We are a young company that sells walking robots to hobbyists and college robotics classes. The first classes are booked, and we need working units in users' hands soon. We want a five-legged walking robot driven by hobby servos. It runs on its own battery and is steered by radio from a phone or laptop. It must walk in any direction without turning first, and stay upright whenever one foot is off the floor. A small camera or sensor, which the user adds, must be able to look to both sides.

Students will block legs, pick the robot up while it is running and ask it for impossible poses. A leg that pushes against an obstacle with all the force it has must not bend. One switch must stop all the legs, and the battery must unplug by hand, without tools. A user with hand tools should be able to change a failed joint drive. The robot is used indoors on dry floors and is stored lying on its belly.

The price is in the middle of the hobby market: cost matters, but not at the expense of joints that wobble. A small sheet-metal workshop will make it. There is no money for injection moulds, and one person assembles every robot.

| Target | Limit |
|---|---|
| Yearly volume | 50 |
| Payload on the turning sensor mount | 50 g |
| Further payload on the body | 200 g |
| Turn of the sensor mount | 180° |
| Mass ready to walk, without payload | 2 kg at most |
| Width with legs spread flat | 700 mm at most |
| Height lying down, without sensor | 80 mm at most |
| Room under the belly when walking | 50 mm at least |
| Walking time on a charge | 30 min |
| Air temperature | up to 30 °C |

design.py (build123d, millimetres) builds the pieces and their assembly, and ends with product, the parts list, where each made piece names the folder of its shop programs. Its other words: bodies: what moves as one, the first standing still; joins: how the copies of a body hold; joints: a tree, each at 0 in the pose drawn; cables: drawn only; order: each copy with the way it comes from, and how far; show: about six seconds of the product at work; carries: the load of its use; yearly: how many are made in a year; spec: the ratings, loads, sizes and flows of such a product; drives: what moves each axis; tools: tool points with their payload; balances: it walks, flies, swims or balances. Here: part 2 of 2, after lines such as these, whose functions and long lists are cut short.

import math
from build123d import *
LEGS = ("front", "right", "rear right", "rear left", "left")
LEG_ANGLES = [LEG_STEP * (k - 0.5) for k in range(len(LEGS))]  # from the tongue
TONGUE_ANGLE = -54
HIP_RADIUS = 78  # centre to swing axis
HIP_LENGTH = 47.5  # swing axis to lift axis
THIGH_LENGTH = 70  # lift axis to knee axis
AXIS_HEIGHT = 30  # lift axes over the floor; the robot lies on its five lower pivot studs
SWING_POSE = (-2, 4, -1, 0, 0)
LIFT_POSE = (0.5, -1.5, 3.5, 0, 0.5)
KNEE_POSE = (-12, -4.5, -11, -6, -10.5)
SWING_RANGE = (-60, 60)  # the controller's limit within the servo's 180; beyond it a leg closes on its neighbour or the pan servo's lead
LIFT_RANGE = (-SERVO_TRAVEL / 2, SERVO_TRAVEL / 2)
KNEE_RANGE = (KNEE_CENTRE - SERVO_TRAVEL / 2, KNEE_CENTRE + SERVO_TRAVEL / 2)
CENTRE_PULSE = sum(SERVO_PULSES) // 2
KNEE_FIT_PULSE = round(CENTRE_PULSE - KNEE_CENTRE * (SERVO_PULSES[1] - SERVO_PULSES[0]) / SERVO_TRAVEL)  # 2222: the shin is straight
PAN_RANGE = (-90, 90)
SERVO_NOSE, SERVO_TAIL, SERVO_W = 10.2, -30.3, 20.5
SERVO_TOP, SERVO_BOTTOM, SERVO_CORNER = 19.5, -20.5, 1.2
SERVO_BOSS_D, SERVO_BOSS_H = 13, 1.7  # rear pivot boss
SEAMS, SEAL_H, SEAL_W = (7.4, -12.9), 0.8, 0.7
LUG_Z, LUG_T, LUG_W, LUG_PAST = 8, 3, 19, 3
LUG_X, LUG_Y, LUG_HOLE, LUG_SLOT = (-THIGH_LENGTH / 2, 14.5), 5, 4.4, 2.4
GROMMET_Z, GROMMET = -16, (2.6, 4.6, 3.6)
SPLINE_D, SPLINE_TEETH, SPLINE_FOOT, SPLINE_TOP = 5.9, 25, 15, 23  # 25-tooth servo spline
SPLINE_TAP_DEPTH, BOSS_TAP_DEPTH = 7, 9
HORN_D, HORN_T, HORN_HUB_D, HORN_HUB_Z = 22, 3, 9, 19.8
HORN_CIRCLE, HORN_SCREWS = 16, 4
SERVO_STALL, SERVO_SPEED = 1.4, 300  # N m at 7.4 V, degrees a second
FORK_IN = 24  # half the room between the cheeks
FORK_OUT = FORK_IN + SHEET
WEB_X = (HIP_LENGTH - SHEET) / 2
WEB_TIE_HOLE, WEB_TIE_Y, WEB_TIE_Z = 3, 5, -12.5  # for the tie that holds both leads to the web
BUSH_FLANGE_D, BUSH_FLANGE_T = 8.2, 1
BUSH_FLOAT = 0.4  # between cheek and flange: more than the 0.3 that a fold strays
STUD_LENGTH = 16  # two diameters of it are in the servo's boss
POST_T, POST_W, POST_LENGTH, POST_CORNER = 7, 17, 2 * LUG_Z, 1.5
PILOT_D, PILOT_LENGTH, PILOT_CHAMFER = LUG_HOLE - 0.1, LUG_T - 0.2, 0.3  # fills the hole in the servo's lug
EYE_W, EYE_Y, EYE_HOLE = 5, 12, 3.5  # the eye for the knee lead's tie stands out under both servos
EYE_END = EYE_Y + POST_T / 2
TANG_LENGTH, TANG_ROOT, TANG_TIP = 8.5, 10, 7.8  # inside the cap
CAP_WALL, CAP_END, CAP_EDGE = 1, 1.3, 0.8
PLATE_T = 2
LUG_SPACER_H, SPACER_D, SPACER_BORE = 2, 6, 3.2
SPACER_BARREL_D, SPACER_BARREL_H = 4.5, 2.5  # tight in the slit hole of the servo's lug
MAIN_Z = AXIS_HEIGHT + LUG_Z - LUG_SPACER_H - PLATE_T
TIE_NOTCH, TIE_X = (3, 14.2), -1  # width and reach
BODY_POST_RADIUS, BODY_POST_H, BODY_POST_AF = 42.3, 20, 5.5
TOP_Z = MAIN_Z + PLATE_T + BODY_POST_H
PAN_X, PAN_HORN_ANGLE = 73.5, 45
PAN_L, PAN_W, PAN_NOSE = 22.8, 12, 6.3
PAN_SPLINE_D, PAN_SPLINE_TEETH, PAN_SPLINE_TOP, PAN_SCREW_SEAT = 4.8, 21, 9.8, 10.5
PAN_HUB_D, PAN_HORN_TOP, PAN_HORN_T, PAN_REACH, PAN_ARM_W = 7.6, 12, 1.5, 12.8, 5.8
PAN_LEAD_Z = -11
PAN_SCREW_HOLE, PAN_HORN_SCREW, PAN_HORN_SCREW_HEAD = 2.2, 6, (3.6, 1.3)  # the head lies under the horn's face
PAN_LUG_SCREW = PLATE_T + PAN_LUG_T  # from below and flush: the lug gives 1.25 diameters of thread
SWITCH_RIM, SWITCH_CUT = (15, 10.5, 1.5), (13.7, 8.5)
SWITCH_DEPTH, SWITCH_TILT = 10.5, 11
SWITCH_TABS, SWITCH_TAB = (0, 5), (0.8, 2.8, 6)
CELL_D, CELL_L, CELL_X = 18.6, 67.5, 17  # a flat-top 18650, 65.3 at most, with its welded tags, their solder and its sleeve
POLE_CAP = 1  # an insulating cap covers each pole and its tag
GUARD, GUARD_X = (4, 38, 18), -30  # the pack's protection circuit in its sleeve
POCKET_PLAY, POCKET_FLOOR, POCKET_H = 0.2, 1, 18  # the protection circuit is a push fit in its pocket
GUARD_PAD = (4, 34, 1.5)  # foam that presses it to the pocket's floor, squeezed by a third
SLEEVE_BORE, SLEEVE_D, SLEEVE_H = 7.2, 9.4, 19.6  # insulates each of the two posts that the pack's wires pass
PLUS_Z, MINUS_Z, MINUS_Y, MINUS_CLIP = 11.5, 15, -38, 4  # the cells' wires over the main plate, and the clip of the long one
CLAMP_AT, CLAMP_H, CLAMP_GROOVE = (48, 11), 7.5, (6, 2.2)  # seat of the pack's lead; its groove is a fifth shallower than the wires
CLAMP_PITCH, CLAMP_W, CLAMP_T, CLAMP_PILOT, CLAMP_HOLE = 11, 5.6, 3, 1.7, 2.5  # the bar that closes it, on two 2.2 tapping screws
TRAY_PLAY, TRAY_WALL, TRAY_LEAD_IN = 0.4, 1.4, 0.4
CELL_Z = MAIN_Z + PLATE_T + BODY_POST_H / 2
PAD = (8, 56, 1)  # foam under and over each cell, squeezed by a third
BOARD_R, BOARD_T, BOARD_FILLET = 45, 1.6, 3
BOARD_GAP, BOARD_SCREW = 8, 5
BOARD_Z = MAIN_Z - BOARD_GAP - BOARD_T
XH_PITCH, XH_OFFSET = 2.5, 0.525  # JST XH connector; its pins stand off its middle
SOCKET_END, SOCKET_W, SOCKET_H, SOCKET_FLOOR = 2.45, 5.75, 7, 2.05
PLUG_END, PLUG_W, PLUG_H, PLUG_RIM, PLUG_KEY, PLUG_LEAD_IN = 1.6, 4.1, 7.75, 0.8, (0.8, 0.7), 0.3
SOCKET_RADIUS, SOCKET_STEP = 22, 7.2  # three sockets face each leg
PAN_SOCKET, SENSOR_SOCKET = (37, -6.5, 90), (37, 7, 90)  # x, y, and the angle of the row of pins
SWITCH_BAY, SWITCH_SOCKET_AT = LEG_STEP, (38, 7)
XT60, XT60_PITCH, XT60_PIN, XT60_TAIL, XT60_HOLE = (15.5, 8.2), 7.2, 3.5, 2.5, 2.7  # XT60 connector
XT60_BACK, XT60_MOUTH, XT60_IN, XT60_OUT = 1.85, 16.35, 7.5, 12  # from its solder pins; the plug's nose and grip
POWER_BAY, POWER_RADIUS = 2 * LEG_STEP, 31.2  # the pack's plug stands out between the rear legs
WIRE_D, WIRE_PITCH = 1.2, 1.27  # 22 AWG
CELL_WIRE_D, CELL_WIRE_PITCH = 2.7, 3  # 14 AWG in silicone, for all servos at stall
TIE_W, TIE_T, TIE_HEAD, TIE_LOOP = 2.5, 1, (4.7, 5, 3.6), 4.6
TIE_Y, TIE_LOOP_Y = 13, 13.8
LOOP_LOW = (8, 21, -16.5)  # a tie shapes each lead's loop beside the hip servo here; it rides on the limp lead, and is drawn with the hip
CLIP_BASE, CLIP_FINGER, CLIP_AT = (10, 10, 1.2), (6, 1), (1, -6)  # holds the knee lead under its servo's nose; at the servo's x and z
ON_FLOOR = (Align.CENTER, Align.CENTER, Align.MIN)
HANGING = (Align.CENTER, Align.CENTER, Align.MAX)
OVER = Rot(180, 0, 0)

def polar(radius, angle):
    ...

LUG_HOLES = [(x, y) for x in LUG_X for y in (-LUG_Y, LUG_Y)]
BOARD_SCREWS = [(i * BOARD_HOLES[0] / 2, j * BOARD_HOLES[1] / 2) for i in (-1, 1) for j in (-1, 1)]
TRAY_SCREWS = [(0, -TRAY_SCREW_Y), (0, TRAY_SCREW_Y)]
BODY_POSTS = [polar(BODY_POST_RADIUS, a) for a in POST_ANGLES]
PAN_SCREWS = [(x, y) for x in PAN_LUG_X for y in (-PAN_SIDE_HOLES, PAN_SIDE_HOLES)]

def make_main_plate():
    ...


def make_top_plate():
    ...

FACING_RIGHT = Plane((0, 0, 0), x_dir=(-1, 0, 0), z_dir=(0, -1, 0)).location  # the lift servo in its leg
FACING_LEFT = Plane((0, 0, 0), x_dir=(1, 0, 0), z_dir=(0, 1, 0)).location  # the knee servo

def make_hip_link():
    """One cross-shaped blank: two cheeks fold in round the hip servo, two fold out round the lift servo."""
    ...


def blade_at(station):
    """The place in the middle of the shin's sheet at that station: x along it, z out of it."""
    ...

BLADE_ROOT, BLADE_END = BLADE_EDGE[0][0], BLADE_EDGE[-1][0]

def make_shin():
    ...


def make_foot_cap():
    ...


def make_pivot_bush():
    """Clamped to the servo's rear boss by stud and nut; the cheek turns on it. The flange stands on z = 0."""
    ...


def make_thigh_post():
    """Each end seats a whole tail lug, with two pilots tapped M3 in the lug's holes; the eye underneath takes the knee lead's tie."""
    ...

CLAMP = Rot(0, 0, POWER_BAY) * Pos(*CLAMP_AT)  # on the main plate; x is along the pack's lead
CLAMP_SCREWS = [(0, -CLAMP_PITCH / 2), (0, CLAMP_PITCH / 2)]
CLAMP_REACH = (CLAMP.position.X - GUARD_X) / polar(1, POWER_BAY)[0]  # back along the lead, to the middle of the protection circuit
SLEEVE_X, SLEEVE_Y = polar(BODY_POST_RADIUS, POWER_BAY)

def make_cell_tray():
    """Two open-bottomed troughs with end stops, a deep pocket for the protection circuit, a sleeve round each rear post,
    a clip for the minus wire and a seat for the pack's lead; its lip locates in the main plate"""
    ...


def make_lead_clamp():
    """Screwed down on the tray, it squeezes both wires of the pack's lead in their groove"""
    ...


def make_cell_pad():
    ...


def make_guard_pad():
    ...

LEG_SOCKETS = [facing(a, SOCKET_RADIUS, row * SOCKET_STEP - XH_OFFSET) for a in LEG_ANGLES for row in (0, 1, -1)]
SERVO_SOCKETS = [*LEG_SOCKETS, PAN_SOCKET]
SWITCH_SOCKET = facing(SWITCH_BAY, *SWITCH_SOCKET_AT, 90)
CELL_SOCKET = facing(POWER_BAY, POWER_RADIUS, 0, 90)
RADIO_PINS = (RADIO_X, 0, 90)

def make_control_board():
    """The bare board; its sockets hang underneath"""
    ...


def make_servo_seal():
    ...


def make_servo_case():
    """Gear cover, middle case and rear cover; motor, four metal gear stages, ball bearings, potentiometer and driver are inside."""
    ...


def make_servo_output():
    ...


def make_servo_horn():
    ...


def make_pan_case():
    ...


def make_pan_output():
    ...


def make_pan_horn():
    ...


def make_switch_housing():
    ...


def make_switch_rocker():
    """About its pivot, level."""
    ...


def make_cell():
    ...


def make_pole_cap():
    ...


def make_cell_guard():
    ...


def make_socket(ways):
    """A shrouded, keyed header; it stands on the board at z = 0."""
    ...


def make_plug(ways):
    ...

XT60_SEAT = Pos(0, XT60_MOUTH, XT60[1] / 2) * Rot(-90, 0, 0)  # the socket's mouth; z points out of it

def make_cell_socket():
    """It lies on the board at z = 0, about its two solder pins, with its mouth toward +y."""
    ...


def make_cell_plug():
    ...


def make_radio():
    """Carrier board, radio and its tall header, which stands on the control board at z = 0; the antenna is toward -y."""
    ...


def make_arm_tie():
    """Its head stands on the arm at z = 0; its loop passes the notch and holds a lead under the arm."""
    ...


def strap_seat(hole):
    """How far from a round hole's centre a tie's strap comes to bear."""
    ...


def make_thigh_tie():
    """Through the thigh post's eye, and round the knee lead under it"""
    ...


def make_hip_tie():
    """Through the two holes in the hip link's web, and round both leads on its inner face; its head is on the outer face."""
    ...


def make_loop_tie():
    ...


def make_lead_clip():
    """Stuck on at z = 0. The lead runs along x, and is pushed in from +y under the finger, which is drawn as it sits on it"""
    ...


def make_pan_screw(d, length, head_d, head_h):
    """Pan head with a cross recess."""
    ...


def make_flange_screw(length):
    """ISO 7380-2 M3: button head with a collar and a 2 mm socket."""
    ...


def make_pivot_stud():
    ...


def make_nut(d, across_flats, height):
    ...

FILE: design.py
def make_lug_spacer():
    """A shoulder washer; its barrel rises from z = 0 into the servo's lug, which holds it captive."""
    with BuildPart() as spacer:
        Cylinder(SPACER_BARREL_D / 2, SPACER_BARREL_H, align=ON_FLOOR)
        chamfer(spacer.edges().group_by(Axis.Z)[-1], PILOT_CHAMFER)
        Cylinder(SPACER_D / 2, LUG_SPACER_H, align=HANGING)
        Hole(SPACER_BORE / 2)
    return spacer.part


# ================================================================ Places
BODY = Rot(0, 0, TONGUE_ANGLE)
ARM = [BODY * Rot(0, 0, a) * Pos(HIP_RADIUS, 0, AXIS_HEIGHT) for a in LEG_ANGLES]
HIP = [arm * Rot(0, 0, a) for arm, a in zip(ARM, SWING_POSE)]
THIGH = [hip * Pos(HIP_LENGTH, 0, 0) * Rot(0, -a, 0) for hip, a in zip(HIP, LIFT_POSE)]
SHIN = [thigh * Pos(THIGH_LENGTH, 0, 0) * Rot(0, -a, 0) for thigh, a in zip(THIGH, KNEE_POSE)]
# The fifteen leg servos, leg by leg: swing, lift, knee
CASES = [p for arm, thigh in zip(ARM, THIGH) for p in (arm, thigh * FACING_RIGHT, thigh * Pos(THIGH_LENGTH, 0, 0) * FACING_LEFT)]
HORNS = [p for hip, shin in zip(HIP, SHIN) for p in (hip, hip * Pos(HIP_LENGTH, 0, 0) * FACING_RIGHT, shin * FACING_LEFT)]
THIGH_POSTS = [thigh * Pos(THIGH_LENGTH / 2, 0, 0) * FACING_LEFT for thigh in THIGH]
CLIPS = [case * Pos(CLIP_AT[0], SERVO_W / 2, CLIP_AT[1]) * Rot(-90, 0, 0) for case in CASES[2::3]]
LUGS = [arm * Pos(x, y, LUG_Z) for arm in ARM for x, y in LUG_HOLES]
BUSH_FACE = -FORK_OUT - BUSH_FLOAT - BUSH_FLANGE_T
MAIN, TOP = BODY * Pos(0, 0, MAIN_Z), BODY * Pos(0, 0, TOP_Z)
TRAY, DECK = MAIN * Pos(0, 0, PLATE_T), TOP * Pos(0, 0, PLATE_T)
PAN = DECK * Pos(PAN_X, 0, 0)
ROCKER = DECK * Pos(0, 0, SWITCH_RIM[2] / 2)
CELLS = [BODY * Pos(x, 0, CELL_Z) * Rot(90, 0, 0) for x in (CELL_X, -CELL_X)]
BOARD = BODY * Pos(0, 0, BOARD_Z)
under_board = lambda x, y, angle: BOARD * Pos(x, y, 0) * Rot(0, 0, angle) * OVER
CELL_PLUG = under_board(*CELL_SOCKET) * XT60_SEAT

if __name__ == "__main__":
    hip_link, shin, foot_cap, thigh_post, pivot_bush = make_hip_link(), make_shin(), make_foot_cap(), make_thigh_post(), make_pivot_bush()
    servo_case, servo_seal, servo_output, servo_horn = make_servo_case(), make_servo_seal(), make_servo_output(), make_servo_horn()
    horn_screw, centre_screw = make_pan_screw(2, 5, 4, 1.6), make_pan_screw(3, 6, 5.6, 2.4)
    pan_screw, tray_screw, board_screw = make_pan_screw(2, PAN_LUG_SCREW, 4, 1.6), make_pan_screw(2.9, 9.5, 5.6, 2.4), make_pan_screw(3, BOARD_SCREW, 5.6, 2.4)
    post_screw, pivot_stud, pivot_nut = make_flange_screw(8), make_pivot_stud(), make_nut(4, 7, 2.2)
    body_post, lug_spacer, board_spacer = make_nut(3, BODY_POST_AF, BODY_POST_H), make_lug_spacer(), make_nut(3, BODY_POST_AF, BOARD_GAP)
    cell, pole_cap, cell_pad, servo_socket, servo_plug = make_cell(), make_pole_cap(), make_cell_pad(), make_socket(3), make_plug(3)
    arm_tie, hip_tie, loop_tie, thigh_tie = make_arm_tie(), make_hip_tie(), make_loop_tie(), make_thigh_tie()
    lead_clip, clamp_screw = make_lead_clip(), make_pan_screw(2.2, 9.5, 4.2, 1.8)
    assembly = Compound(children=[
        MAIN * make_main_plate(),  # Main plate-1
        TOP * make_top_plate(),  # Top plate-1
        *[MAIN * Pos(x, y, PLATE_T) * body_post for x, y in BODY_POSTS],  # Body post
        *[MAIN * Pos(x, y, 0) * OVER * post_screw for x, y in BODY_POSTS],  # Plate screw
        *[DECK * Pos(x, y, 0) * post_screw for x, y in BODY_POSTS],  # Plate screw
        *[p * servo_case for p in CASES],  # Servo case
        *[p * Pos(0, 0, z) * servo_seal for p in CASES for z in SEAMS],  # Servo seal
        *[p * servo_output for p in HORNS],  # Servo output
        *[p * servo_horn for p in HORNS],  # Servo horn
        *[p * Pos(0, 0, FORK_IN) * centre_screw for p in HORNS],  # Centre screw
        *[p * Rot(0, 0, 360 / HORN_SCREWS * i) * Pos(HORN_CIRCLE / 2, 0, FORK_OUT) * horn_screw for p in HORNS for i in range(HORN_SCREWS)],  # Horn screw
        *[p * Pos(0, 0, BUSH_FACE) * pivot_bush for p in CASES],  # Pivot bush
        *[p * Pos(0, 0, -AXIS_HEIGHT) * OVER * pivot_stud for p in CASES],  # Pivot stud
        *[p * Pos(0, 0, BUSH_FACE) * OVER * pivot_nut for p in CASES],  # Pivot nut
        *[p * lug_spacer for p in LUGS],  # Lug spacer
        *[p * Pos(0, 0, LUG_T) * post_screw for p in LUGS],  # Lug screw
        *[p * hip_link for p in HIP],  # Hip link
        *[p * Pos(WEB_X - WIRE_PITCH, 0, WEB_TIE_Z) * Rot(0, -90, 0) * Rot(0, 0, 90) * hip_tie for p in HIP],  # Hip tie
        *[p * thigh_post for p in THIGH_POSTS],  # Thigh post
        *[p * Pos(0, y, 0) * end * Pos(0, 0, LUG_Z + LUG_T) * post_screw for p in THIGH_POSTS for y in (-LUG_Y, LUG_Y) for end in (Location(), OVER)],  # Thigh screw
        *[p * Pos(THIGH_LENGTH / 2, 0, -EYE_Y - strap_seat(EYE_HOLE)) * Rot(0, 0, 90) * thigh_tie for p in THIGH],  # Thigh tie
        *[p * lead_clip for p in CLIPS],  # Lead clip
        *[p * shin for p in SHIN],  # Shin
        *[p * blade_at(BLADE_END) * foot_cap for p in SHIN],  # Foot cap
        *[p * Pos(TIE_X, 0, LUG_Z - LUG_SPACER_H) * Rot(0, 0, a) * Pos(0, TIE_Y, 0) * arm_tie for p in ARM for a in (0, 180)],  # Arm tie
        *[p * Pos(LOOP_LOW[0], side * LOOP_LOW[1], LOOP_LOW[2] + 1.5 * WIRE_PITCH) * Rot(0, 0, 90) * loop_tie for p in HIP for side in (1, -1)],  # Loop tie
        PAN * make_pan_case(),  # Pan servo case-1
        PAN * Rot(0, 0, PAN_HORN_ANGLE) * make_pan_output(),  # Pan servo output-1
        PAN * Rot(0, 0, PAN_HORN_ANGLE) * make_pan_horn(),  # Pan servo horn-1
        PAN * Pos(0, 0, PAN_SCREW_SEAT) * make_pan_screw(2, PAN_HORN_SCREW, *PAN_HORN_SCREW_HEAD),  # Pan horn screw-1
        *[PAN * Pos(x, y, -PLATE_T) * OVER * pan_screw for x, y in PAN_SCREWS],  # Pan screw
        DECK * make_switch_housing(),  # Switch housing-1
        ROCKER * Rot(0, -SWITCH_TILT, 0) * make_switch_rocker(),  # Switch rocker-1
        TRAY * make_cell_tray(),  # Cell tray-1
        *[MAIN * Pos(x, y, 0) * OVER * tray_screw for x, y in TRAY_SCREWS],  # Tray screw
        *[p * cell for p in CELLS],  # Cell
        *[p * end * Pos(0, 0, CELL_L / 2) * pole_cap for p in CELLS for end in (Location(), OVER)],  # Pole cap
        TRAY * Pos(GUARD_X, 0, POCKET_FLOOR) * make_cell_guard(),  # Cell guard-1
        TOP * Pos(GUARD_X, 0, -GUARD_PAD[2]) * make_guard_pad(),  # Guard pad-1
        TRAY * CLAMP * Pos(0, 0, CLAMP_H) * make_lead_clamp(),  # Lead clamp-1
        *[TRAY * CLAMP * Pos(x, y, CLAMP_H + CLAMP_T) * clamp_screw for x, y in CLAMP_SCREWS],  # Clamp screw
        *[p * Pos(x, 0, 0) * cell_pad for p in (TRAY, TOP * Pos(0, 0, -PAD[2])) for x in (CELL_X, -CELL_X)],  # Cell pad
        BOARD * make_control_board(),  # Control board-1
        *[BOARD * Pos(x, y, BOARD_T) * board_spacer for x, y in BOARD_SCREWS],  # Board spacer
        *[MAIN * Pos(x, y, PLATE_T) * board_screw for x, y in BOARD_SCREWS],  # Board screw
        *[BOARD * Pos(x, y, 0) * OVER * board_screw for x, y in BOARD_SCREWS],  # Board screw
        *[under_board(*s) * servo_socket for s in SERVO_SOCKETS],  # Servo socket
        *[under_board(*s) * Pos(0, 0, SOCKET_FLOOR) * servo_plug for s in SERVO_SOCKETS],  # Servo plug
        under_board(*SWITCH_SOCKET) * make_socket(2),  # Switch socket-1
        under_board(*SWITCH_SOCKET) * Pos(0, 0, SOCKET_FLOOR) * make_plug(2),  # Switch plug-1
        under_board(*SENSOR_SOCKET) * make_socket(4),  # Sensor socket-1
        under_board(*CELL_SOCKET) * make_cell_socket(),  # Cell socket-1
        CELL_PLUG * make_cell_plug(),  # Cell plug-1
        under_board(*RADIO_PINS) * make_radio(),  # Radio module-1
    ])


# ================================================================ Product
def point(place, x=0, y=0, z=0):
    return [round(v, 3) for v in (place * Pos(x, y, z)).position]


def way(place, x, y, z):
    return [round(v, 5) for v in ((place * Pos(x, y, z)).position - place.position).normalized()]


def copies(piece, group, each=1):
    """The names of that many copies of a piece, for the group of that number (from 0)."""
    return [f"{piece}-{group * each + i + 1}" for i in range(each)]


def thread(male, d, pitch, start, end):
    return {"male": male, "d": d, "pitch": pitch, "from": list(start), "to": list(end)}


def fixed_side(j):
    return copies("Servo case", j) + copies("Servo seal", j, 2)


def pivot(j):
    return copies("Pivot bush", j) + copies("Pivot stud", j) + copies("Pivot nut", j)


def output_side(j):
    return copies("Servo output", j) + copies("Servo horn", j)


def horn_screws(j):
    return copies("Centre screw", j) + copies("Horn screw", j, HORN_SCREWS)


LEG_SERVO = "hobby servo, standard size with rear pivot, analogue, metal gears, 180 deg, 7.4 V, 1.4 N m"
PAN_SERVO = "hobby servo micro 9 g, plastic gears, 5 V, 0.15 N m"
PACK = "lithium-ion saddle pack 2S, two 18650 cells, 7.4 V 2500 mAh 35 A, with balancing protection circuit that cuts at 30 A, thermistor and leads"
SWITCH = "snap-in rocker switch 15 x 10.5 with a red rocker, 1-pole, 3 A"
FLAT = {"material": "aluminium 6061-T6", "finish": "aluminium"}
FOLDED = {"material": "aluminium 5052-H32", "finish": "aluminium"}
flange_screw = lambda length: {"bought": f"flanged button head screw ISO 7380-2 M3 x {length}", "material": "steel", "finish": "blackened steel", "threads": [thread(True, 3, 0.5, (0, 0, 0), (0, 0, -length))]}
forming_screw = lambda length: {"bought": f"blunt thread-forming screw for plastics 2 x {length}", "material": "steel", "finish": "zinc steel", "threads": [thread(True, 2, -0.6, (0, 0, 0), (0, 0, -length))]}

pieces = {
    "Main plate": {"folder": "main_plate", **FLAT},
    "Top plate": {"folder": "top_plate", **FLAT},
    "Hip link": {"folder": "hip_link", **FOLDED},
    "Shin": {"folder": "shin", **FOLDED},
    "Foot cap": {"folder": "foot_cap", "material": "rubber NR", "finish": "black rubber"},
    "Thigh post": {"folder": "thigh_post", "material": "aluminium 6061-T6", "finish": "black anodised"},
    "Pivot bush": {"folder": "pivot_bush", "material": "acetal (POM)", "finish": "black plastic"},
    "Cell tray": {"folder": "cell_tray", "material": "PA12", "finish": "dark grey plastic"},
    "Cell pad": {"folder": "cell_pad", "material": "foam", "finish": "black foam"},
    "Guard pad": {"folder": "guard_pad", "material": "foam", "finish": "black foam"},
    "Lead clamp": {"folder": "lead_clamp", "material": "PA12", "finish": "dark grey plastic"},
    "Control board": {"folder": "control_board", "material": "FR4", "finish": "green plastic"},
    "Servo case": {"bought": LEG_SERVO, "material": "pa6, glass-filled", "finish": "#26272b plastic", "grams": 61,
                   "threads": [thread(False, 4, 0.7, (0, 0, SERVO_BOTTOM - SERVO_BOSS_H), (0, 0, SERVO_BOTTOM - SERVO_BOSS_H + BOSS_TAP_DEPTH))]},
    "Servo seal": {"bought": LEG_SERVO, "material": "silicone", "finish": "#8c2424 plastic", "grams": 0.1},
    "Servo output": {"bought": LEG_SERVO, "material": "brass", "finish": "brass", "grams": 1.2,
                     "threads": [thread(False, 3, 0.5, (0, 0, SPLINE_TOP), (0, 0, SPLINE_TOP - SPLINE_TAP_DEPTH))]},
    "Servo horn": {"bought": LEG_SERVO, "material": "aluminium", "finish": "black anodised", "grams": 3,
                   "threads": [thread(False, 2, 0.4, (*p, FORK_IN), (*p, FORK_IN - HORN_T)) for p in (polar(HORN_CIRCLE / 2, 360 / HORN_SCREWS * i) for i in range(HORN_SCREWS))]},
    "Pan servo case": {"bought": PAN_SERVO, "material": "pa6, glass-filled", "finish": "black plastic", "grams": 8.3},
    "Pan servo output": {"bought": PAN_SERVO, "material": "pom", "finish": "black plastic", "grams": 0.3},
    "Pan servo horn": {"bought": PAN_SERVO, "material": "pom", "finish": "white plastic", "grams": 0.4},
    "Switch housing": {"bought": SWITCH, "material": "pa66", "finish": "black plastic", "grams": 1.4},
    "Switch rocker": {"bought": SWITCH, "material": "pa66", "finish": "#c8281e plastic", "grams": 0.5},
    "Cell": {"bought": PACK, "material": "steel", "finish": "#3c4a66 plastic", "grams": 48},
    "Pole cap": {"bought": f"self-adhesive insulating disc {CELL_D} x {POLE_CAP}", "material": "abs", "finish": "black plastic", "grams": 0.3},
    "Cell guard": {"bought": PACK, "material": "FR4", "finish": "#3c4a66 plastic", "grams": 6},
    "Radio module": {"bought": "Bluetooth serial module 27 x 15 on a 4-pin header, 5 V 30 mA", "material": "FR4", "finish": "blue plastic", "grams": 3.4},
    "Servo socket": {"bought": "JST XH keyed header, 3-way, 3 A", "material": "pa66", "finish": "white plastic", "grams": 0.3},
    "Servo plug": {"bought": "JST XH crimp plug with detent, 3-way, 3 A", "material": "pa66", "finish": "white plastic", "grams": 0.3},
    "Switch socket": {"bought": "JST XH keyed header, 2-way, 3 A", "material": "pa66", "finish": "white plastic", "grams": 0.2},
    "Switch plug": {"bought": "JST XH crimp plug with detent, 2-way, 3 A", "material": "pa66", "finish": "white plastic", "grams": 0.2},
    "Sensor socket": {"bought": "JST XH keyed header, 4-way, 3 A", "material": "pa66", "finish": "white plastic", "grams": 0.4},
    "Cell socket": {"bought": "XT60PW angled board connector, male, 30 A steady, 60 A peak", "material": "pa66", "finish": "yellow plastic", "grams": 4},
    "Cell plug": {"bought": "XT60 cable plug with sheath, female, 30 A steady, 60 A peak", "material": "pa66", "finish": "yellow plastic", "grams": 4},
    "Body post": {"bought": "blackened brass pillar M3 x 20, hexagonal, tapped through", "material": "brass", "finish": "black paint", "grams": 3.4,
                  "threads": [thread(False, 3, 0.5, (0, 0, 0), (0, 0, BODY_POST_H))]},
    "Plate screw": flange_screw(8),
    "Thigh screw": flange_screw(8),
    "Lug screw": flange_screw(8),
    "Lug spacer": {"bought": f"nylon shoulder washer M3, flange {SPACER_D} x {LUG_SPACER_H}, barrel {SPACER_BARREL_D} x {SPACER_BARREL_H}", "material": "pa66", "finish": "black plastic"},
    "Centre screw": {"bought": "ISO7045 M3x6", "finish": "blackened steel"},
    "Horn screw": {"bought": "ISO7045 M2x5", "finish": "blackened steel"},
    "Pivot stud": {"bought": f"ISO4026 M4x{STUD_LENGTH}", "finish": "blackened steel"},
    "Pivot nut": {"bought": "ISO4035 M4", "finish": "blackened steel"},
    "Pan screw": forming_screw(PAN_LUG_SCREW),
    "Pan horn screw": forming_screw(PAN_HORN_SCREW),
    "Tray screw": {"bought": "TAPPING 2.9x9.5"},
    "Clamp screw": {"bought": "TAPPING 2.2x9.5"},
    "Board spacer": {"bought": f"nylon hexagon standoff M3 x {BOARD_GAP}, tapped through", "material": "pa66", "finish": "white plastic", "threads": [thread(False, 3, 0.5, (0, 0, 0), (0, 0, BOARD_GAP))]},
    "Board screw": {"bought": f"nylon pan head screw M3 x {BOARD_SCREW}", "material": "pa66", "finish": "white plastic", "threads": [thread(True, 3, 0.5, (0, 0, 0), (0, 0, -BOARD_SCREW))]},
    **{tie: {"bought": "natural nylon cable tie, 2.5 wide", "material": "pa66", "finish": "#e8e2d6 plastic", "grams": 0.15} for tie in ("Arm tie", "Hip tie", "Loop tie")},
    "Thigh tie": {"bought": "black nylon cable tie, 2.5 wide", "material": "pa66", "finish": "black plastic", "grams": 0.15},
    "Lead clip": {"bought": f"self-adhesive nylon clip for a flat three-wire lead, {CLIP_BASE[0]} x {CLIP_BASE[1]}", "material": "pa66", "finish": "black plastic", "grams": 0.2},
}

bodies = {"frame": ["Main plate-1"], "pan": ["Pan servo output-1", "Pan servo horn-1", "Pan horn screw-1"], "rocker": ["Switch rocker-1"]}
joints, drives = [], []
for k, leg in enumerate(LEGS):
    swing, lift, knee = 3 * k, 3 * k + 1, 3 * k + 2
    bodies[f"{leg} hip"] = copies("Hip link", k) + copies("Hip tie", k) + copies("Loop tie", k, 2) + output_side(swing) + horn_screws(swing) + output_side(lift) + horn_screws(lift)
    bodies[f"{leg} thigh"] = fixed_side(lift) + pivot(lift) + fixed_side(knee) + pivot(knee) + copies("Thigh post", k) + copies("Thigh screw", k, 4) + copies("Thigh tie", k) + copies("Lead clip", k)
    bodies[f"{leg} shin"] = copies("Shin", k) + copies("Foot cap", k) + output_side(knee) + horn_screws(knee)
    for j, name, on, moves, axis, limits, pose in (
        (swing, "swing", "frame", f"{leg} hip", [0, 0, 1], SWING_RANGE, SWING_POSE[k]),
        (lift, "lift", f"{leg} hip", f"{leg} thigh", way(HIP[k], 0, -1, 0), LIFT_RANGE, LIFT_POSE[k]),
        (knee, "knee", f"{leg} thigh", f"{leg} shin", way(HIP[k], 0, -1, 0), KNEE_RANGE, KNEE_POSE[k]),
    ):
        joints.append({"name": f"{leg} {name}", "type": "hinge", "on": on, "moves": moves, "at": point(CASES[j]), "axis": axis, "range": [end - pose for end in limits]})
        drives.append({"joint": f"{leg} {name}", "by": copies("Servo case", j) + copies("Servo output", j), "rated": round(SERVO_STALL / 3, 2), "peak": SERVO_STALL, "speed": SERVO_SPEED, "brake": False})  # a third of stall is taken for steady use
joints.append({"name": "pan", "type": "hinge", "on": "frame", "moves": "pan", "at": point(PAN), "axis": [0, 0, 1], "range": list(PAN_RANGE)})
drives.append({"joint": "pan", "by": ["Pan servo case-1", "Pan servo output-1"], "rated": 0.05, "peak": 0.15, "speed": 500, "brake": False})
joints.append({"name": "switch", "type": "hinge", "on": "frame", "moves": "rocker", "at": point(ROCKER), "axis": way(BODY, 0, 1, 0), "range": [0, 2 * SWITCH_TILT], "holds_by": ["Switch rocker-1", "Switch housing-1"]})

joins = [
    *[[f"Foot cap-{k + 1}", f"Shin-{k + 1}", "glue"] for k in range(len(LEGS))],
    *[[f"Thigh tie-{k + 1}", f"Thigh post-{k + 1}", "tie"] for k in range(len(LEGS))],
    *[[f"Lead clip-{k + 1}", *copies("Servo case", 3 * k + 2), "glue"] for k in range(len(LEGS))],
    *[[f"Hip tie-{k + 1}", f"Hip link-{k + 1}", "tie"] for k in range(len(LEGS))],
    *[[spacer, *copies("Servo case", 3 * k), "press"] for k in range(len(LEGS)) for spacer in copies("Lug spacer", k, len(LUG_HOLES))],
    *[[tie, "Main plate-1", "tie"] for tie in copies("Arm tie", 0, 2 * len(LEGS))],
    *[[pad, plate, "glue"] for k, plate in enumerate(("Main plate-1", "Top plate-1")) for pad in copies("Cell pad", k, 2)],
    *[[cap, f"Cell-{k + 1}", "glue"] for k in range(len(CELLS)) for cap in copies("Pole cap", k, 2)],
    ["Guard pad-1", "Top plate-1", "glue"],
    ["Switch housing-1", "Top plate-1", "snap"],
]
connectors = [
    *zip(copies("Servo socket", 0, len(SERVO_SOCKETS)), copies("Servo plug", 0, len(SERVO_SOCKETS))),
    ("Switch socket-1", "Switch plug-1"),
    ("Cell socket-1", "Cell plug-1"),
]
soldered = [socket for socket, _ in connectors] + ["Sensor socket-1", "Radio module-1"]
joins += [[part, "Control board-1", "solder"] for part in soldered]
joins += [[plug, socket, "press"] for socket, plug in connectors]  # a plug is held by its contacts and detent, and pulls out by hand


# ---- Order of assembly
# Each leg horn is pressed on while a pulse holds its servo, with its four holes square to the case: swing and lift servos at their centre, knee servos
#   65 degrees clockwise of it, at KNEE_FIT_PULSE. At these pulses the hip is radial, the thigh level and the shin straight along the thigh.
#   Each fork then goes on nearly straight, on the nearest holes. Spline and holes give steps of 3.6 degrees; the controller stores what is left.
#   Check of each knee: at CENTRE_PULSE the shin hangs 65 degrees down, and the nick in its ear points along the rib on the servo's gear cover.
# The pan horn goes on with its servo centred, its arms at 45 degrees to the tongue.
# Steel screws in metal, the pivot studs and their nuts take removable thread lock.
# Thigh screws are tightened to 0.3 N m, lug screws to 0.15. A hip servo's plug and lead go through its window ahead of it.
# A hip tie is threaded as a wide loop before its link goes on, and drawn tight once the leads are through. Every tie's tail is cut flush with its head.
# The leads of pack, switch and pan servo leave by the body's open sides and are plugged in last, so none is threaded or ties the top plate down.
UP, DOWN = [0, 0, 1], [0, 0, -1]


def put(names, side, travel):
    return {"put": names, "from": side, "travel": travel}


def horn_fit(pulse):
    return {"note": f"the horn is pressed on with its holes square to the case, while pulses of {pulse} microseconds hold the servo"}


def close_joint(j):
    """With the fork over servo j: the pivot from behind, then the horn's screws."""
    front, back = way(CASES[j], 0, 0, 1), way(CASES[j], 0, 0, -1)
    return [*[put([name], back, 20) for name in pivot(j)], put(horn_screws(j), front, 12)]


order = [
    {"put": ["Main plate-1"]},
    put(copies("Body post", 0, len(LEGS)), UP, 25),
    put(copies("Plate screw", 0, len(LEGS)), DOWN, 15),
    put(["Cell tray-1"], UP, 30),
    put(copies("Tray screw", 0, 2), DOWN, 15),
    put(copies("Cell pad", 0, 2), UP, 25),
    put(copies("Board spacer", 0, len(BOARD_SCREWS)), DOWN, 15),
    put(copies("Board screw", 0, len(BOARD_SCREWS)), UP, 25),
]
for k, leg in enumerate(LEGS):
    swing, lift, knee = 3 * k, 3 * k + 1, 3 * k + 2
    left, right = way(HIP[k], 0, 1, 0), way(HIP[k], 0, -1, 0)
    thigh_screws = copies("Thigh screw", k, 4)
    order += [
        {"group": f"{leg} hip servo", "steps": [{"put": fixed_side(swing) + output_side(swing)} | horn_fit(CENTRE_PULSE), put(copies("Lug spacer", k, len(LUG_HOLES)), DOWN, 35)]},
        put([f"@{leg} hip servo"], UP, 50),
        put(copies("Lug screw", k, len(LUG_HOLES)), UP, 25),
        {"group": f"{leg} hip link", "steps": [{"put": copies("Hip link", k)}, {"put": copies("Hip tie", k), "in_place": "threaded"}]},
        put([f"@{leg} hip link"], way(HIP[k], 1, 0, 0), 40),
        *close_joint(swing),
        {"group": f"{leg} thigh", "steps": [
            {"put": fixed_side(lift) + output_side(lift)} | horn_fit(CENTRE_PULSE),
            put(copies("Thigh post", k), left, 35),
            put(thigh_screws[1::2], right, 25),
            put(fixed_side(knee) + output_side(knee), left, 50) | horn_fit(KNEE_FIT_PULSE),
            put(thigh_screws[0::2], left, 25),
            put(copies("Lead clip", k), way(CLIPS[k], 0, 0, 1), 10),
            {"put": copies("Thigh tie", k), "in_place": "tied"},
        ]},
        put([f"@{leg} thigh"], way(HIP[k], 1, 0, 0), 40),
        *close_joint(lift),
        {"group": f"{leg} shin", "steps": [{"put": copies("Shin", k)}, put(copies("Foot cap", k), way(SHIN[k] * blade_at(BLADE_END), 1, 0, 0), 15)]},
        put([f"@{leg} shin"], way(SHIN[k], 0, 0, 1), 40),
        *close_joint(knee),
    ]
order += [
    {"group": "controller", "steps": [{"put": ["Control board-1"]}, put(soldered, DOWN, 15)]},
    put(["@controller"], DOWN, 40),
    put(copies("Board screw", 1, len(BOARD_SCREWS)), DOWN, 25),
    put(copies("Servo plug", 0, len(LEG_SOCKETS)), DOWN, 15),
    {"put": [*copies("Arm tie", 0, 2 * len(LEGS)), *copies("Loop tie", 0, 2 * len(LEGS))], "in_place": "tied"},
    {"group": "pack", "steps": [
        {"put": [*copies("Cell", 0, len(CELLS)), "Cell guard-1"]},
        *[put(copies("Pole cap", 0, 2 * len(CELLS))[end::2], way(CELLS[0], 0, 0, side), 10) for end, side in enumerate((1, -1))],
    ]},
    put(["@pack"], UP, 30),
    put(["Lead clamp-1"], UP, 20),
    put(copies("Clamp screw", 0, len(CLAMP_SCREWS)), UP, 20),
    {"group": "deck", "steps": [
        {"put": ["Top plate-1"]},
        put(["Switch housing-1", "Switch rocker-1"], UP, 25),
        put(["Pan servo case-1", "Pan servo output-1", "Pan servo horn-1"], UP, 25),
        put(copies("Pan screw", 0, len(PAN_SCREWS)), DOWN, 25),
        put(["Pan horn screw-1"], UP, 15),
        put([*copies("Cell pad", 1, 2), "Guard pad-1"], DOWN, 10),
    ]},
    put(["@deck"], UP, 30),
    put(copies("Plate screw", 1, len(LEGS)), UP, 15),
    put([f"Servo plug-{len(SERVO_SOCKETS)}", "Switch plug-1"], DOWN, 15),
    put(["Cell plug-1"], way(CELL_PLUG, 0, 0, 1), 20),
]

# ---- Electrics
# VBAT, 7.4 V (8.4 V full), 35 A: two cells in series behind their protection circuit, which cuts at 30 A, by a 14 AWG lead and the XT60 plug (J1).
#   The plug is pulled by hand between the rear legs, to isolate the pack or to put it on an 8.4 V, 1.2 A charger; the protection circuit balances the cells.
#   The lead is clamped to the tray, so no pull reaches a solder joint; the cells' own wires pass the posts in the tray's insulating channels.
# VSERVO, 7.4 V: VBAT through two soldered 12 A fuses (F1, F17) and two 3 milliohm MOSFETs (Q1, Q2), each pair side by side, with a soft start.
#   The fuses' 24 A lies under the plug's 30 A and the pack's 35 A. Walking takes 3 to 5 A; all sixteen servos stalled take 24 A, with the drop
#   in pack and fuses, until their own fuses trip.
#   Each leg servo (2 A at stall, 3.7 ohm) has a resettable fuse of its own, F2 to F16 (1.1 A hold, 1.95 A trip), ahead of its 3 A plug and 22 AWG lead.
#   A stalled servo draws 1.7 to 2.2 A through it from a pack at 6.6 to 8.4 V; it trips it, surely only above 7.6 V, and goes limp until the fuse has cooled.
#   An analogue servo draws its current in pulses of stall height: the hardest-worked, a lift with full payload, takes up to 0.97 A rms over a gait cycle.
# +5V, 0.1 A: low-dropout regulator U2 from VSERVO, for the controller U1, the pull-ups of its two sensor lines and the Bluetooth module (J21).
# VPAN, 5 V, 2 A: step-down converter U3 from VSERVO, for the pan servo (0.7 A at stall) and a sensor (0.3 A).
# Leg servos: driver and potentiometer are inside each; one three-wire lead (ground, supply, pulse from U1) runs to J5 to J19, swing, lift and knee for each leg.
#   A servo stays idle until its pulses begin, and U1 starts them leg by leg.
# Pan servo: the same, to J20. Sensor: none is fitted; J2, under the tongue, gives it VPAN, ground and two I2C or analogue lines. There are no brakes or fans.
# Stop: the rocker switch, by a two-wire lead to J4, works the gates of Q1 and Q2; off, it cuts all drives.
X, Y, Z = Vector(1, 0, 0), Vector(0, 1, 0), Vector(0, 0, 1)
PLUG_Z = BOARD_Z - SOCKET_FLOOR - PLUG_H
LOW_RUN = PLUG_Z - 4.5  # leads run at this height under the board: none of them hangs below the hip servos
SERVO_COLOURS = ("black plastic", "#b8321e plastic", "white plastic")


def run(body, place, *stations):
    """Stations of a lead on one body: a point, the heading there, the way from wire to wire, and their pitch if they fan out."""
    square = lambda heading, across: heading.cross(across).cross(heading).normalized()
    return [(body, place, Vector(at), Vector(heading), square(Vector(heading), Vector(across)) * (pitch[0] if pitch else WIRE_PITCH)) for at, heading, across, *pitch in stations]


def lead(stations, colours=SERVO_COLOURS, d=WIRE_D):
    return [
        {"d": d, "finish": colour, "through": [[body, point(place, *(at + across * (i - (len(colours) - 1) / 2))), way(place, *heading)] for body, place, at, heading, across in stations]}
        for i, colour in enumerate(colours)
    ]


def to_plug(k, tie_y, row):
    """Through the tie, along the underside of the arm, down behind the hip servo and up into the socket of that row."""
    tie_z = MAIN_Z - AXIS_HEIGHT - TIE_T - TIE_LOOP / 2
    x, y = SOCKET_RADIUS - HIP_RADIUS, row * SOCKET_STEP - XH_OFFSET
    close_y = tie_y - math.copysign(2, tie_y)
    return run("frame", ARM[k],
               ((TIE_X, tie_y, tie_z), -X, -Z),
               ((-16, close_y, tie_z), -X, -Z),
               ((-25, close_y, -8), (-0.35, 0, -1), X),
               ((-31.5, close_y, -16), (-1, (y - close_y) / 25, -0.7), (0.6, 0, -1)),
               ((x + 7.5, y, LOW_RUN - AXIS_HEIGHT), -X, (0, -tie_y, 0)),
               ((x, y, PLUG_Z - AXIS_HEIGHT), Z, -X, XH_PITCH))


def round_the_arm(k, side):
    """Through the hip link's web, down its inner face under the tie, and in a hanging loop, the slack for the swing, to the arm's tie on that side."""
    x, y, across = WEB_X - WIRE_PITCH / 2, side * 1.5 * WIRE_PITCH, (0, -side, 0)
    return (
        run(f"{LEGS[k]} hip", HIP[k],
            ((x + 4, y, -4.5), -X, across),
            ((x, y, -8.5), -Z, across),
            ((x, y, WEB_TIE_Z - TIE_W / 2), -Z, across),
            ((x - 1.5, side * 8.5, -19.5), (-0.4, side, 0), -Z),
            ((LOOP_LOW[0] + TIE_W / 2, side * LOOP_LOW[1], LOOP_LOW[2]), -X, -Z),
            ((LOOP_LOW[0] - TIE_W / 2, side * LOOP_LOW[1], LOOP_LOW[2]), -X, -Z))
        + run("frame", ARM[k],
              ((1.8, side * 20.5, -11.3), (0, side * -0.3, 1), -X),
              ((3.5, side * 16.6, -4.2), (0, side * -0.5, 1), -X))
        + to_plug(k, side * (TIE_LOOP_Y + WIRE_PITCH / 2), side)
    )


cables = []
lead_x = SERVO_NOSE + GROMMET[0]
for k, leg in enumerate(LEGS):
    hip, thigh = f"{leg} hip", f"{leg} thigh"
    cables += lead(  # swing servo
        run("frame", ARM[k],
            ((lead_x, 0, GROMMET_Z), X, Y),
            ((lead_x + 4, 0, GROMMET_Z + 4), Z, Y),
            ((15, 7, -5), (-0.5, 1, 0.4), -Z),
            ((7, 12.6, -1.5), (-1, 0.1, 0.45), -Z))
        + to_plug(k, TIE_LOOP_Y - WIRE_PITCH / 2, 0))
    cables += lead(  # lift servo, with a slack loop inside the fork
        run(thigh, THIGH[k], ((-lead_x, -GROMMET_Z, 0), -X, Z))
        + run(hip, HIP[k], ((28.6, 15.7, -7), -Z, -X), ((31, 10, -17.5), (0.25, -1, 0), -X), ((32.2, 2.4, -10), Z, (-0.3, -1, 0)))
        + round_the_arm(k, 1))
    cables += lead(  # knee servo: close round its nose into the clip, under the post's eye in its tie, and in a slack loop under the lift axis
        run(thigh, CASES[3 * k + 2],
            ((lead_x, 0, GROMMET_Z), X, -Y),
            ((lead_x + 4, 0.5, GROMMET_Z + 4), (0, 0.15, 1), -Y),
            ((13.5, 8, CLIP_AT[1]), (-0.7, 1, 0.3), Z))
        + run(thigh, CLIPS[k], *[((end * CLIP_BASE[0] / 2, 0, CLIP_BASE[2] + WIRE_D / 2), -X, -Y) for end in (1, -1)])
        + run(thigh, THIGH[k],
              *[(((THIGH_LENGTH + end * POST_T) / 2, 0, -EYE_END - WIRE_D / 2), -X, Y) for end in (1, -1)],
              ((12, 11, -26.5), (-1, 0, -0.25), Y))
        + run(hip, HIP[k], ((36, -2.5, -24.5), (-1, -0.3, 0.6), Y), ((32.2, -2.4, -10), Z, (-0.3, 1, 0)))
        + round_the_arm(k, -1))
pan_end, pan_z = PAN_X + PAN_NOSE, TOP_Z + PLATE_T + PAN_LEAD_Z
cables += lead(  # pan servo
    run("frame", BODY,
        ((pan_end, 0, pan_z), X, -Y),
        ((pan_end + 4.2, 0, pan_z - 4.2), -Z, -Y),
        ((pan_end, 0, pan_z - 8.4), -X, -Y),
        ((62, 1, pan_z - 8.4), -X, -Y),
        ((BOARD_R + 4, -2, MAIN_Z - 4), (-0.6, -0.7, -1), -Y),
        ((BOARD_R + 1.5, PAN_SOCKET[1] - 2, LOW_RUN + 7), (-0.1, 0, -1), -Y),
        ((PAN_SOCKET[0] + 4.5, PAN_SOCKET[1] - 0.5, LOW_RUN), -X, -Y, 2),
        ((*PAN_SOCKET[:2], PLUG_Z), Z, -Y, XH_PITCH)),
    ("#4a2c1a plastic", "#b8321e plastic", "#d8801e plastic"))
out, across = SWITCH_SOCKET_AT
cables += lead(  # rocker switch: between the cells, out at the body's side, and round the main plate's edge
    run("frame", BODY,
        ((sum(SWITCH_TABS) / 2, SWITCH_TAB[1] / 2, TOP_Z + PLATE_T - SWITCH_DEPTH - SWITCH_TAB[2] / 2), Y, X, SWITCH_TABS[1] - SWITCH_TABS[0]),
        ((2, CELL_L / 2, TOP_Z - 3.5), Y, X))
    + run("frame", BODY * Rot(0, 0, SWITCH_BAY),
          ((47, across + 2, 48), (1, 0, -1), -Y),
          ((55, across + 2, MAIN_Z), -Z, -Y),
          ((out + 5, across, LOW_RUN), -X, -Y),
          ((out, across, PLUG_Z), Z, -Y, XH_PITCH)),
    SERVO_COLOURS[1::-1])
BLACK, RED, WHITE = ([colour] for colour in SERVO_COLOURS)
tag_x, tag_y, guard_y = CELL_X - CELL_D / 2, CELL_L / 2, GUARD[1] / 2
cables += lead(run("frame", BODY, ((tag_x, tag_y, CELL_Z), -X, Z), ((-tag_x, tag_y, CELL_Z), -X, Z)), RED, CELL_WIRE_D)  # from cell to cell
channel_x = SLEEVE_X + SLEEVE_D / 2 + CELL_WIRE_D / 2 + TRAY_PLAY


def to_guard(end, z):
    """Along the channel between cell and sleeve, and into that end of the protection circuit."""
    return run("frame", TRAY,
               ((channel_x, end * (SLEEVE_Y + 1), z), (-0.05, -end, 0), Z),
               ((GUARD_X + (GUARD[0] - CELL_WIRE_D) / 2, end * guard_y, z), (-0.25, -end, 0), Z))


cables += lead(  # minus pole, through its clip and round the other cell's cap
    run("frame", TRAY,
        ((tag_x + 1.5, -tag_y - POLE_CAP / 2, MINUS_Z), (-1, -1.35, 0), Z),
        *[((end * MINUS_CLIP / 2, MINUS_Y, MINUS_Z), -X, Z) for end in (1, -1)],
        ((-19.3, MINUS_Y - 1.5, MINUS_Z), -X, Z),
        ((channel_x, MINUS_Y + 7, MINUS_Z), Y, Z))
    + to_guard(-1, MINUS_Z),
    BLACK, CELL_WIRE_D)
cables += lead(run("frame", TRAY, ((-CELL_X - CELL_D / 2 - 1, -tag_y, PLUS_Z), (-0.1, 1, 0), Z)) + to_guard(-1, PLUS_Z), RED, CELL_WIRE_D)  # plus pole
cables += lead(run("frame", TRAY, ((-CELL_X - CELL_D / 2 + 1, tag_y, MINUS_Z), (-0.6, -1, 0), Z)) + to_guard(1, MINUS_Z), WHITE)  # the tap between the cells, for balancing
plug_end, plug_z = POWER_RADIUS + XT60_MOUTH + XT60_OUT, BOARD_Z - XT60[1] / 2
cables += lead(  # pack: along the tray's groove, under the clamp, and in a loop clear of the main plate's edge to the XT60 plug
    run("frame", TRAY * CLAMP, *[((x, 0, CLAMP_H - CLAMP_GROOVE[1] / 2), X, Y, CELL_WIRE_PITCH) for x in (1 - CLAMP_REACH, CLAMP_W / 2)])
    + run("frame", BODY * Rot(0, 0, POWER_BAY),
          ((plug_end + 1.5, 8, plug_z + 20.5), (1, -0.5, -0.6), Y, 3.5),
          ((plug_end + 9.5, 3, plug_z + 9.5), (0, -0.25, -1), Y, 5.5),
          ((plug_end, 0, plug_z), -X, Y, XT60_PITCH)),
    SERVO_COLOURS[:2], CELL_WIRE_D)


STANCE, STANCE_DEPTH, STRIDE, STEP_HEIGHT, HEADING, TWIST = 115, 95, 60, 40, 90, 15
STEP_ORDER = (0, 2, 4, 1, 3)
FOOT = blade_at(BLADE_END + TANG_LENGTH + CAP_END).position


def leg_pose(k, ahead, depth, twist):
    """Joint values that put foot k so far ahead of its stance and so far under the lift axis, with the body turned by twist."""
    foot = Vector(polar(HIP_RADIUS + STANCE, -twist)) + Vector(polar(ahead, HEADING - LEG_ANGLES[k] - twist)) - X * HIP_RADIUS
    out = foot.length - HIP_LENGTH
    span = math.hypot(out, depth)
    corner = lambda a, b, opposite: math.degrees(math.acos((a * a + b * b - opposite * opposite) / (2 * a * b)))
    swing = math.degrees(math.atan2(foot.Y, foot.X))
    lift = corner(THIGH_LENGTH, span, FOOT.length) - math.degrees(math.atan2(depth, out))
    knee = corner(THIGH_LENGTH, FOOT.length, span) - 180 - math.degrees(math.atan2(FOOT.Z, FOOT.X))
    return {f"{LEGS[k]} swing": round(swing - SWING_POSE[k], 1), f"{LEGS[k]} lift": round(lift - LIFT_POSE[k], 1), f"{LEGS[k]} knee": round(knee - KNEE_POSE[k], 1)}


def gait(beat, depth=STANCE_DEPTH, twist=0):
    """All legs at that beat of the cycle: each is in the air for one beat, and pushes for four."""
    pose = {}
    for turn, k in enumerate(STEP_ORDER):
        phase = (beat - turn) % len(LEGS)
        ahead = phase - 0.5 if phase < 1 else 0.5 - (phase - 1) / (len(LEGS) - 1)
        pose |= leg_pose(k, STRIDE * ahead, depth - STEP_HEIGHT * (0 < phase < 1), twist)
    return pose


show = [
    {"move": {"switch": 2 * SWITCH_TILT}, "seconds": 0.2},
    {"move": {f"{leg} lift": 45 for leg in LEGS}, "seconds": 0.3},
    {"move": gait(0, AXIS_HEIGHT), "seconds": 0.9},
    {"move": gait(0, (AXIS_HEIGHT + STANCE_DEPTH) / 2), "seconds": 0.4},
    {"move": gait(0), "seconds": 0.4},
    *[{"move": gait(0, twist=side * TWIST), "seconds": 0.3} for side in (1, 0, -1, 0)],
    *[{"move": {**gait(half / 2), "pan": round(polar(70, 36 * half)[1])}, "seconds": 0.3} for half in range(1, 2 * len(LEGS) + 1)],
]

product = {
    "name": "Five-legged servo walking robot",
    "yearly": 50,
    "pieces": pieces,
    "bodies": bodies,
    "joins": joins,
    "joints": joints,
    "drives": drives,
    "tools": [{"on": "Pan servo horn-1", "at": point(PAN, z=PAN_HORN_TOP), "payload_kg": 0.05}],  # a camera or sensor; none is fitted
    "balances": True,
    "carries": [{"on": ["Top plate-1"], "newtons": 2}],
    "cables": cables,
    "order": order,
    "show": show,
    "spec": {
        "grams": 1650,
        "volts": 7.4,
        "watts": 30,
        "run_hours": 0.5,
        "loads": [
            {"on": "Foot cap-1", "newtons": 7.5, "way": way(SHIN[0], -1, 0, 0.3)},  # 40% of weight and payload on one foot
            {"on": "Foot cap-2", "newtons": round(1000 * SERVO_STALL / FOOT.length, 1), "way": way(SHIN[1], 0, 0, 1)},  # the knee stalled against an obstacle
        ],
    },
}
